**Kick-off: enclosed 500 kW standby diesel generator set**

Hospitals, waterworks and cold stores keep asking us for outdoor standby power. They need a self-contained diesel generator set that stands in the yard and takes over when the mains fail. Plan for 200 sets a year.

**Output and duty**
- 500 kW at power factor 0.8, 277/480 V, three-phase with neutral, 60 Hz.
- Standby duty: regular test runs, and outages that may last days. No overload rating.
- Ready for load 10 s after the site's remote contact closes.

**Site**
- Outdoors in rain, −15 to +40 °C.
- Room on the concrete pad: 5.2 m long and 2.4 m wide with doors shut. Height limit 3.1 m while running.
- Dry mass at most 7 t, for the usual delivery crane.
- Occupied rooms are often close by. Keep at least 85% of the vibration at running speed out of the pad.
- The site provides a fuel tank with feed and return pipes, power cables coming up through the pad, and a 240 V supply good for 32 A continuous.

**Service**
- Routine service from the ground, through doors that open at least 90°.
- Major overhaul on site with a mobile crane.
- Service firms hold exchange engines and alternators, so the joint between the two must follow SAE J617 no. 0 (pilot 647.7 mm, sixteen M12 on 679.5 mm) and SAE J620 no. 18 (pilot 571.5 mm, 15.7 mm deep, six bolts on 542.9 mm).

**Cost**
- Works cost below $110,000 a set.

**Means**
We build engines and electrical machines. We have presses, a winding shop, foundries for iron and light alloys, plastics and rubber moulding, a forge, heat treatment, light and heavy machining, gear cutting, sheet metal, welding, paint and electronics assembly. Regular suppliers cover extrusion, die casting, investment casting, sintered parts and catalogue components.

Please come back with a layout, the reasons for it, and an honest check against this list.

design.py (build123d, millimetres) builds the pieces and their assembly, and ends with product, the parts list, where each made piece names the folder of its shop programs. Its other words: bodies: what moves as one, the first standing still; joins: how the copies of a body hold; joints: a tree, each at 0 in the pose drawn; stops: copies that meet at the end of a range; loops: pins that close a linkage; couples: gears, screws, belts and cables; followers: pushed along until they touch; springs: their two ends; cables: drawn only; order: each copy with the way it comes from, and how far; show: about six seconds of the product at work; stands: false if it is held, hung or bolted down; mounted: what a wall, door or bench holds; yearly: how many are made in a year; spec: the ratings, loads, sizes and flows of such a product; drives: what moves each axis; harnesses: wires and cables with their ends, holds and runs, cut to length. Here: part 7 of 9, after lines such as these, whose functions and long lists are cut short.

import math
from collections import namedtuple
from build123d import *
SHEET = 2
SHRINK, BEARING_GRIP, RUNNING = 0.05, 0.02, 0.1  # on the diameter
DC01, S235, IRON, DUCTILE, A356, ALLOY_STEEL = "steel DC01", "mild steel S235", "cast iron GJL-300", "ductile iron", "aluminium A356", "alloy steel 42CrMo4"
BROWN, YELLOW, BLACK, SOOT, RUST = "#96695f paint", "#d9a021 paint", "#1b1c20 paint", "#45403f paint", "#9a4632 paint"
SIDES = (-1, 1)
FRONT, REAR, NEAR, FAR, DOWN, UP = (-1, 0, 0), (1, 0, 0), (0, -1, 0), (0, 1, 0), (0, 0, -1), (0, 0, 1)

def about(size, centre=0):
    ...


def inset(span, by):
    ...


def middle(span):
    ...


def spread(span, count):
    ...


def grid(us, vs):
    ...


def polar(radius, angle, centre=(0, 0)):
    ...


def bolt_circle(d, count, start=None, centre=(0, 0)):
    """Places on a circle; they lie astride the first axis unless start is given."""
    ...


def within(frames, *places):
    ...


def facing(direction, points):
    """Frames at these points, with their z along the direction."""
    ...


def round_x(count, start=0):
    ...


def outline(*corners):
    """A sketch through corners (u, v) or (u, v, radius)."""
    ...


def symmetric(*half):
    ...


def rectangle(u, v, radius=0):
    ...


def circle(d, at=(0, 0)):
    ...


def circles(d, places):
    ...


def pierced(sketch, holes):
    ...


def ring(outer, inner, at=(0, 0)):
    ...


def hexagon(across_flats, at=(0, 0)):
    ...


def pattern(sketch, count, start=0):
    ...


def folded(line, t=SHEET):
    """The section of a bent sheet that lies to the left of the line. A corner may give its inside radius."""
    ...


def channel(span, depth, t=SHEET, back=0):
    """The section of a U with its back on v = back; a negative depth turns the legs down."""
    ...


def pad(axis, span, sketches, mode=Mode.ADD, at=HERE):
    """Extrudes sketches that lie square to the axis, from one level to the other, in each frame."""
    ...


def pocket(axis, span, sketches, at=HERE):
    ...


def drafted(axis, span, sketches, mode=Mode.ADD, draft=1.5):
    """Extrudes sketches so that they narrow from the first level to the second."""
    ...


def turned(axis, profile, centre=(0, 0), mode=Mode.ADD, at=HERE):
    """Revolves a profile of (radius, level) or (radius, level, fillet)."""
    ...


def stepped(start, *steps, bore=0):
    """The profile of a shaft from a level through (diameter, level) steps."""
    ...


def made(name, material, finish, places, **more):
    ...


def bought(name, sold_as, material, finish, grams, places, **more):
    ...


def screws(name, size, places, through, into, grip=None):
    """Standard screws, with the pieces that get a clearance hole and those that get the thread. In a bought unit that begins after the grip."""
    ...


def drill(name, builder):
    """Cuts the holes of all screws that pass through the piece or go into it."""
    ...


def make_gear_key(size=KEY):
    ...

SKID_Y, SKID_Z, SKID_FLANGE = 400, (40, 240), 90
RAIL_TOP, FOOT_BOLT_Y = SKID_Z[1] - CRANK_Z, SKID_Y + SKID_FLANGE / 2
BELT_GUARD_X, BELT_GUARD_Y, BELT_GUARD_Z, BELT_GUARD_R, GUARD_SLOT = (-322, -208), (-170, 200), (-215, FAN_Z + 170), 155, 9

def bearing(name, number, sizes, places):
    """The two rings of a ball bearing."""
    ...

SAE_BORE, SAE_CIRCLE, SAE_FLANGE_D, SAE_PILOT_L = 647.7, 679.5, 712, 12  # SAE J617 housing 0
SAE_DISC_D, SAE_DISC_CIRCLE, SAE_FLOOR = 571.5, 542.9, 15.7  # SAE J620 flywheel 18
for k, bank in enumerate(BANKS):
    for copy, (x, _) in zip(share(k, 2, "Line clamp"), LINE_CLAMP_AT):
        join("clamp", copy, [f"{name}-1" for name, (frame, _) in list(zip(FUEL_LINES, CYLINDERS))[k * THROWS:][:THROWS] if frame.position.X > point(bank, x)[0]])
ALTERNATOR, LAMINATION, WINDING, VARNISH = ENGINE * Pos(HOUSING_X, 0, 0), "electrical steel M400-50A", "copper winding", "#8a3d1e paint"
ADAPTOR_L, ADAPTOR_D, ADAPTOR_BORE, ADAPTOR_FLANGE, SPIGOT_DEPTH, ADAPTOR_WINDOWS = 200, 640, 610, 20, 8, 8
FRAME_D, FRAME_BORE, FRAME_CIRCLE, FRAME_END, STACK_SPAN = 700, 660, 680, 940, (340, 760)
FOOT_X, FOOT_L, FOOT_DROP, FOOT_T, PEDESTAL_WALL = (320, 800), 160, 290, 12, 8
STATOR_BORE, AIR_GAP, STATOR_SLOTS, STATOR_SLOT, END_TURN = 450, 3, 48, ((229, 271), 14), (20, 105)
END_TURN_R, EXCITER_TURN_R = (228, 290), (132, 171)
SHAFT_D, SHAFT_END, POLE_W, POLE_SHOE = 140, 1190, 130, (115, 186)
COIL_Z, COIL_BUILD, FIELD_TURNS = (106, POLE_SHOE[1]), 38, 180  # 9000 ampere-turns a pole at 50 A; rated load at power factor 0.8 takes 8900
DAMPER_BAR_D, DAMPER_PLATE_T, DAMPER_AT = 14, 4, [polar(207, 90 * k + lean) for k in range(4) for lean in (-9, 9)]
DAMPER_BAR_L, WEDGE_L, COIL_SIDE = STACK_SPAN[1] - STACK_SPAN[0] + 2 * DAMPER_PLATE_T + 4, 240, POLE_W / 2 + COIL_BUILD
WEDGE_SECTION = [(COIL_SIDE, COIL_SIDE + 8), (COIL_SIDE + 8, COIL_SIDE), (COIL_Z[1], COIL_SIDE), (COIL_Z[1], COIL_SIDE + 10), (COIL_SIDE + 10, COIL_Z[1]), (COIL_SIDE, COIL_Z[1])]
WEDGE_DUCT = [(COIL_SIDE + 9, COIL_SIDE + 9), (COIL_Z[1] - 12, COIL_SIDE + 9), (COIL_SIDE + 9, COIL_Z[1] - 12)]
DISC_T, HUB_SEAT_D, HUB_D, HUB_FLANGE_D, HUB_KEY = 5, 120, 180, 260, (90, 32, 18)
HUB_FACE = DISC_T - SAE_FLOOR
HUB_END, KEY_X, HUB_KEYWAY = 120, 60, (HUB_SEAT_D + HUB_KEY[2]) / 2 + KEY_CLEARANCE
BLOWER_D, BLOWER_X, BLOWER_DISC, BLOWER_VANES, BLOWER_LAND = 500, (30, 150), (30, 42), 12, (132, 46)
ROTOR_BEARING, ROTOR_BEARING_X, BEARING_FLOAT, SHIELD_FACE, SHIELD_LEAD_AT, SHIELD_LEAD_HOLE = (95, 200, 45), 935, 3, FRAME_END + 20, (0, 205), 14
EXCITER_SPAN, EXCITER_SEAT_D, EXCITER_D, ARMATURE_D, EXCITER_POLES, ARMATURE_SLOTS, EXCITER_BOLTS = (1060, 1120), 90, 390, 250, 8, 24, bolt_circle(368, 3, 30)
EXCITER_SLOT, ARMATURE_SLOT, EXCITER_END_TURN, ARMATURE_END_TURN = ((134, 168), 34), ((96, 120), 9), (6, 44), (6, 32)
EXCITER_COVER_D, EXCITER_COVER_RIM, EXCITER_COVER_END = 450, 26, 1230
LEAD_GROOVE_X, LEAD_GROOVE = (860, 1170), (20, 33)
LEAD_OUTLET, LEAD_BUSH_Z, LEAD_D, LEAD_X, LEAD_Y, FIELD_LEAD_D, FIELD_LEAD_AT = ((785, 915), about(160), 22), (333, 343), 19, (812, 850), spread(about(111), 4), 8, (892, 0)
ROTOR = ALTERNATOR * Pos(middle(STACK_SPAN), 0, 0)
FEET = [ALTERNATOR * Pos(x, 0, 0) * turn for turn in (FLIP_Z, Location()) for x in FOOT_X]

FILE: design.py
@made("Vent screen", DC01, YELLOW, within([ALTERNATOR], *round_x(2, 90)))
def make_vent_screen():
    span = about(142, ADAPTOR_L / 2)
    with BuildPart() as screen:
        pad("x", span, ring(ADAPTOR_D + 2 * SHEET, ADAPTOR_D))
        pocket("x", span, symmetric((0, 0), polar(ADAPTOR_D, 0.5), (ADAPTOR_D, -ADAPTOR_D)))
        pocket("y", about(5 * SHEET, ADAPTOR_D / 2), [rectangle(about(GUARD_SLOT + 2, x), about(38)) for x in spread(inset(span, 22), 8)],
               [Rot(45 * k + lean, 0, 0) for k in range(5) for lean in spread(about(23.4), 4) if 5 < 45 * k + lean < 175])
        drill("Vent screen", screen)
    return screen.part


@made("Stator frame", S235, YELLOW, [ALTERNATOR])
def make_stator_frame():
    with BuildPart() as frame:
        pad("x", (ADAPTOR_L, FRAME_END), ring(FRAME_D, FRAME_BORE))
        pocket("z", (FRAME_BORE / 2 - 40, FRAME_D / 2), rectangle(*LEAD_OUTLET))
        drill("Stator frame", frame)
    return frame.part


@made("Alternator foot", S235, YELLOW, FEET)
def make_alternator_foot():
    toe = SKID_Y + SKID_FLANGE
    with BuildPart() as foot:
        pad("y", (270, toe), channel(about(FOOT_L), 150, FOOT_T, -FOOT_DROP))
        pocket("x", about(FOOT_L), [circle(FRAME_D), circle(36, (SKID_Y - 25, 85 - FOOT_DROP)), outline((toe, 80 - FOOT_DROP), (toe, 150 - FOOT_DROP), (SKID_Y - 10, 150 - FOOT_DROP))])
        drill("Alternator foot", foot)
    return foot.part


@made("Pedestal", S235, BLACK, within(FEET, Pos(0, FOOT_BOLT_Y, RAIL_TOP)))
def make_pedestal():
    width, height = about(SKID_FLANGE), (0, -RAIL_TOP - FOOT_DROP)
    with BuildPart() as pedestal:
        pad("x", about(FOOT_L), pierced(rectangle(width, height, 2 * PEDESTAL_WALL), [rectangle(inset(width, PEDESTAL_WALL), inset(height, PEDESTAL_WALL), PEDESTAL_WALL)]))
        drill("Pedestal", pedestal)
    return pedestal.part


def core_slots(slot, count, mouth_r, mouth_w):
    """Half-closed slots, whose mouths reach the air gap."""
    span, width = slot
    return pattern(rectangle(span, about(width)), count, 180 / count) + pattern(rectangle(sorted((mouth_r, middle(span))), about(mouth_w)), count, 180 / count)


def slot_winding(span, slot, count, end_turn, radii):
    """The room that a winding fills: its slots, and a ring of end turns beyond each end of the stack."""
    with BuildPart() as winding:
        pad("x", inset(span, -end_turn[0]), pattern(rectangle(slot[0], about(slot[1])), count, 180 / count))
        for end, side in zip(span, SIDES):
            turned("x", [(radii[0], end + side * end_turn[0]), (radii[1], end + side * end_turn[0]), (radii[1], end + side * end_turn[1], 12), (radii[0], end + side * end_turn[1], 12)])
    return winding.part


@made("Stator core", LAMINATION, "blackened steel", [ALTERNATOR])
def make_stator_core():
    with BuildPart() as core:
        pad("x", STACK_SPAN, ring(FRAME_BORE + 0.08, STATOR_BORE))
        pocket("x", STACK_SPAN, [*core_slots(STATOR_SLOT, STATOR_SLOTS, STATOR_BORE / 2 - 1, 4), *pattern(rectangle((FRAME_BORE / 2 - 10, FRAME_D), about(70)), 12)])  # air passes along the back
    return core.part


@made("Stator winding", WINDING, VARNISH, [ALTERNATOR])
def make_stator_winding():
    return slot_winding(STACK_SPAN, STATOR_SLOT, STATOR_SLOTS, END_TURN, END_TURN_R)


@made("Rotor shaft", "steel C45", "steel", [ALTERNATOR])
def make_rotor_shaft():
    with BuildPart() as shaft:
        turned("x", stepped(0, (HUB_SEAT_D + SHRINK, HUB_END), (SHAFT_D + 12, STACK_SPAN[0]), (SHAFT_D + 2 * SHRINK, STACK_SPAN[1]), (112, ROTOR_BEARING_X),
                            (ROTOR_BEARING[0] + BEARING_GRIP, ROTOR_BEARING_X + ROTOR_BEARING[2]), (ROTOR_BEARING[0] - 1, EXCITER_SPAN[0]), (EXCITER_SEAT_D + SHRINK, EXCITER_SPAN[1]),
                            (EXCITER_SEAT_D - 2, SHAFT_END)))
        pocket("z", ((HUB_SEAT_D - HUB_KEY[2]) / 2, SHAFT_D), rectangle(about(HUB_KEY[0], KEY_X), about(HUB_KEY[1]), HUB_KEY[1] / 2))
        pocket("z", (LEAD_GROOVE[1], SHAFT_D), rectangle(LEAD_GROOVE_X, about(LEAD_GROOVE[0]), LEAD_GROOVE[0] / 2))
        drill("Rotor shaft", shaft)
    return shaft.part


@bought("Hub key", "parallel key DIN 6885 A 32 x 18 x 90", "steel C45", "steel", 375, [ALTERNATOR * Pos(KEY_X, 0, HUB_SEAT_D / 2)])
def make_hub_key():
    return make_gear_key(HUB_KEY)


def pole_stack(span, bore):
    radius, (tip, neck) = STATOR_BORE / 2 - AIR_GAP, POLE_SHOE
    with BuildPart() as stack:
        pad("x", span, pattern(symmetric((POLE_W / 2, 0), (POLE_W / 2, neck), (tip, neck), (tip, radius + 1)), 4))
        pad("x", span, rectangle(about(2 * COIL_Z[0]), about(2 * COIL_Z[0]), 30))
        pad("x", span, pierced(circle(2 * radius), [circle(bore), *circles(DAMPER_BAR_D + 0.2, DAMPER_AT)]), Mode.INTERSECT)
    return stack.part


@made("Rotor core", LAMINATION, "blackened steel", [ALTERNATOR])
def make_rotor_core():
    return pole_stack(STACK_SPAN, SHAFT_D)


@made("Damper plate", "copper ETP", "copper", [ALTERNATOR * Pos(x, 0, 0) for x in (STACK_SPAN[0] - DAMPER_PLATE_T, STACK_SPAN[1])])
def make_damper_plate():
    return pole_stack((0, DAMPER_PLATE_T), SHAFT_D + 16)


@made("Damper bar", "copper ETP", "copper", [ROTOR * Pos(0, *at) for at in DAMPER_AT])
def make_damper_bar():
    with BuildPart() as bar:
        pad("x", about(DAMPER_BAR_L), circle(DAMPER_BAR_D))
    return bar.part


@made("Field coil", WINDING, VARNISH, within([ROTOR], *round_x(4)))
def make_field_coil():
    length, width = about(STACK_SPAN[1] - STACK_SPAN[0] + 2 * DAMPER_PLATE_T + 12), about(POLE_W)
    with BuildPart() as coil:
        pad("z", COIL_Z, pierced(rectangle(inset(length, -COIL_BUILD), inset(width, -COIL_BUILD), COIL_BUILD + 6), [rectangle(length, width, 6)]))
    return coil.part


@made("Coil wedge", "aluminium 6063-T6", "aluminium", within([ROTOR], *round_x(4)))
def make_coil_wedge():
    with BuildPart() as wedge:
        pad("x", about(WEDGE_L), pierced(outline(*WEDGE_SECTION), [outline(*WEDGE_DUCT)]))
    return wedge.part


@made("Drive hub", DUCTILE, "cast iron", [ALTERNATOR])
def make_drive_hub():
    bore, seat, rim = HUB_SEAT_D / 2, HUB_D / 2, HUB_FLANGE_D / 2
    with BuildPart() as hub:
        turned("x", [(bore, HUB_FACE + 2), (bore + 2, HUB_FACE), (rim, HUB_FACE), (rim, BLOWER_X[0]), (seat, BLOWER_X[0]), (seat, HUB_END - 3), (seat - 1, HUB_END), (bore + 1, HUB_END), (bore, HUB_END - 1)])
        pocket("x", (HUB_FACE, HUB_END), rectangle(about(HUB_KEY[1]), (0, HUB_KEYWAY)))
        drill("Drive hub", hub)
    return hub.part


@made("Flex disc", "steel C45", "blackened steel", [ALTERNATOR * Pos(-SAE_FLOOR, 0, 0)])
def make_flex_disc():
    with BuildPart() as disc:
        pad("x", (0, DISC_T), ring(SAE_DISC_D - RUNNING, 80))
        drill("Flex disc", disc)
    return disc.part


@made("Rotor blower", A356, "aluminium", [ALTERNATOR])
def make_rotor_blower():
    """The fit centres it."""
    seat, (front, back) = HUB_D / 2 - SHRINK, BLOWER_DISC
    with BuildPart() as blower:
        turned("x", [(seat, front + 2), (seat + 2, front), (BLOWER_D / 2, front), (BLOWER_D / 2 - 0.5, back), BLOWER_LAND, (seat + 18, BLOWER_LAND[1], 4), (seat + 10, HUB_END), (seat, HUB_END)])
        drafted("x", (back - 1, BLOWER_X[1]), pattern(rectangle((160, BLOWER_D / 2 - 3), about(10), 3), BLOWER_VANES), draft=1.2)
        drill("Rotor blower", blower)
    return blower.part


bearing("Rotor bearing", 6319, ROTOR_BEARING, within([ALTERNATOR], *facing(REAR, [(ROTOR_BEARING_X, 0, 0)])))


def end_shield_casting():
    """The bearing floats in its seat: the crank's thrust shell locates the rotor."""
    seat, spigot_r, mouth, back, lip = ROTOR_BEARING[1] / 2, (FRAME_BORE - RUNNING) / 2, ROTOR_BEARING_X - 6, ROTOR_BEARING_X + ROTOR_BEARING[2] + BEARING_FLOAT, FRAME_END - SPIGOT_DEPTH
    with BuildPart() as shield:
        turned("x", [(seat, mouth + 2), (seat + 2, mouth), (seat + 21, mouth), (seat + 22, FRAME_END + 2), (spigot_r - 16, FRAME_END + 2), (spigot_r - 15, lip), (spigot_r, lip), (spigot_r, FRAME_END),
                     (FRAME_D / 2, FRAME_END), (FRAME_D / 2, SHIELD_FACE), (seat + 22, SHIELD_FACE), (seat + 20, back + 16, 8), (52, back + 16), (52, back), (seat, back)])
        drafted("x", (SHIELD_FACE, EXCITER_SPAN[0]), circles(28, EXCITER_BOLTS), draft=1.3)
        drafted("x", (SHIELD_FACE, FRAME_END), [slot for r in (264, 282, 300) for slot in pattern(rectangle(about(12, r), about(116), 5), 12)], Mode.SUBTRACT)
    return shield.part


@made("End shield", IRON, YELLOW, [ALTERNATOR])
def make_end_shield():
    with BuildPart() as shield:
        add(end_shield_casting())
        pocket("x", (FRAME_END, SHIELD_FACE), circle(SHIELD_LEAD_HOLE, SHIELD_LEAD_AT))
        drill("End shield", shield)
    return shield.part


@made("Exciter stator", LAMINATION, "blackened steel", [ALTERNATOR])
def make_exciter_stator():
    with BuildPart() as core:
        pad("x", EXCITER_SPAN, ring(EXCITER_D, ARMATURE_D + 3))
        pocket("x", EXCITER_SPAN, core_slots(EXCITER_SLOT, EXCITER_POLES, ARMATURE_D / 2 - 1, 20))
        drill("Exciter stator", core)
    return core.part


@made("Exciter field winding", WINDING, VARNISH, [ALTERNATOR])
def make_exciter_field_winding():
    return slot_winding(EXCITER_SPAN, EXCITER_SLOT, EXCITER_POLES, EXCITER_END_TURN, EXCITER_TURN_R)


@made("Exciter armature", LAMINATION, "blackened steel", [ALTERNATOR])
def make_exciter_armature():
    with BuildPart() as core:
        pad("x", EXCITER_SPAN, ring(ARMATURE_D, EXCITER_SEAT_D))
        pocket("x", EXCITER_SPAN, core_slots(ARMATURE_SLOT, ARMATURE_SLOTS, ARMATURE_D / 2 + 1, 3))
    return core.part


@made("Armature winding", WINDING, VARNISH, [ALTERNATOR])
def make_armature_winding():
    return slot_winding(EXCITER_SPAN, ARMATURE_SLOT, ARMATURE_SLOTS, ARMATURE_END_TURN, (90, 121))


@bought("Rotating rectifier", "three-phase rotating rectifier 70 A 1200 V with varistor, on a disc 200", "G10 laminate", "#2f3a2c plastic", 1100, [ALTERNATOR * Pos(SHAFT_END, 0, 0)])
def make_rotating_rectifier():
    with BuildPart() as rectifier:
        pad("x", (0, 10), circle(200))
        pad("x", (-8, 0), ring(EXCITER_SEAT_D + 14, EXCITER_SEAT_D - 2 + RUNNING))
        pad("x", (10, 24), [hexagon(17, at) for at in bolt_circle(150, 6)])
        drill("Rotating rectifier", rectifier)
    return rectifier.part


@made("Exciter cover", "aluminium 3003-H14", YELLOW, [ALTERNATOR])
def make_exciter_cover():
    r = EXCITER_COVER_D / 2
    with BuildPart() as cover:
        revolve(folded([(EXCITER_COVER_END, 0), (EXCITER_COVER_END, r, 24), (SHIELD_FACE + SHEET, r, 4), (SHIELD_FACE + SHEET, r + EXCITER_COVER_RIM)]), Axis.X)
        drill("Exciter cover", cover)
    return cover.part


@made("Lead bush", "silicone", "#a2452f plastic", [ALTERNATOR * Pos(0, 0, LEAD_BUSH_Z[0])])
def make_lead_bush():
    with BuildPart() as bush:
        pad("z", (0, LEAD_BUSH_Z[1] - LEAD_BUSH_Z[0]), pierced(rectangle(*LEAD_OUTLET), [*circles(LEAD_D, grid(LEAD_X, LEAD_Y)), circle(FIELD_LEAD_D, FIELD_LEAD_AT)]))
    return bush.part


def on_alternator(direction, x, places):
    return within([ALTERNATOR], *facing(direction, [(x, *at) for at in places]))


screws("Adaptor bolt", "ISO4017 M12x40", on_alternator(REAR, ADAPTOR_FLANGE, bolt_circle(SAE_CIRCLE, 16)), ["Adaptor"], ["Flywheel housing"])
screws("Frame bolt", "ISO4017 M12x40", on_alternator(FRONT, ADAPTOR_L - ADAPTOR_FLANGE, bolt_circle(FRAME_CIRCLE, 8)) + on_alternator(REAR, SHIELD_FACE, bolt_circle(FRAME_CIRCLE, 4)),
       ["Adaptor", "End shield"], ["Stator frame"])
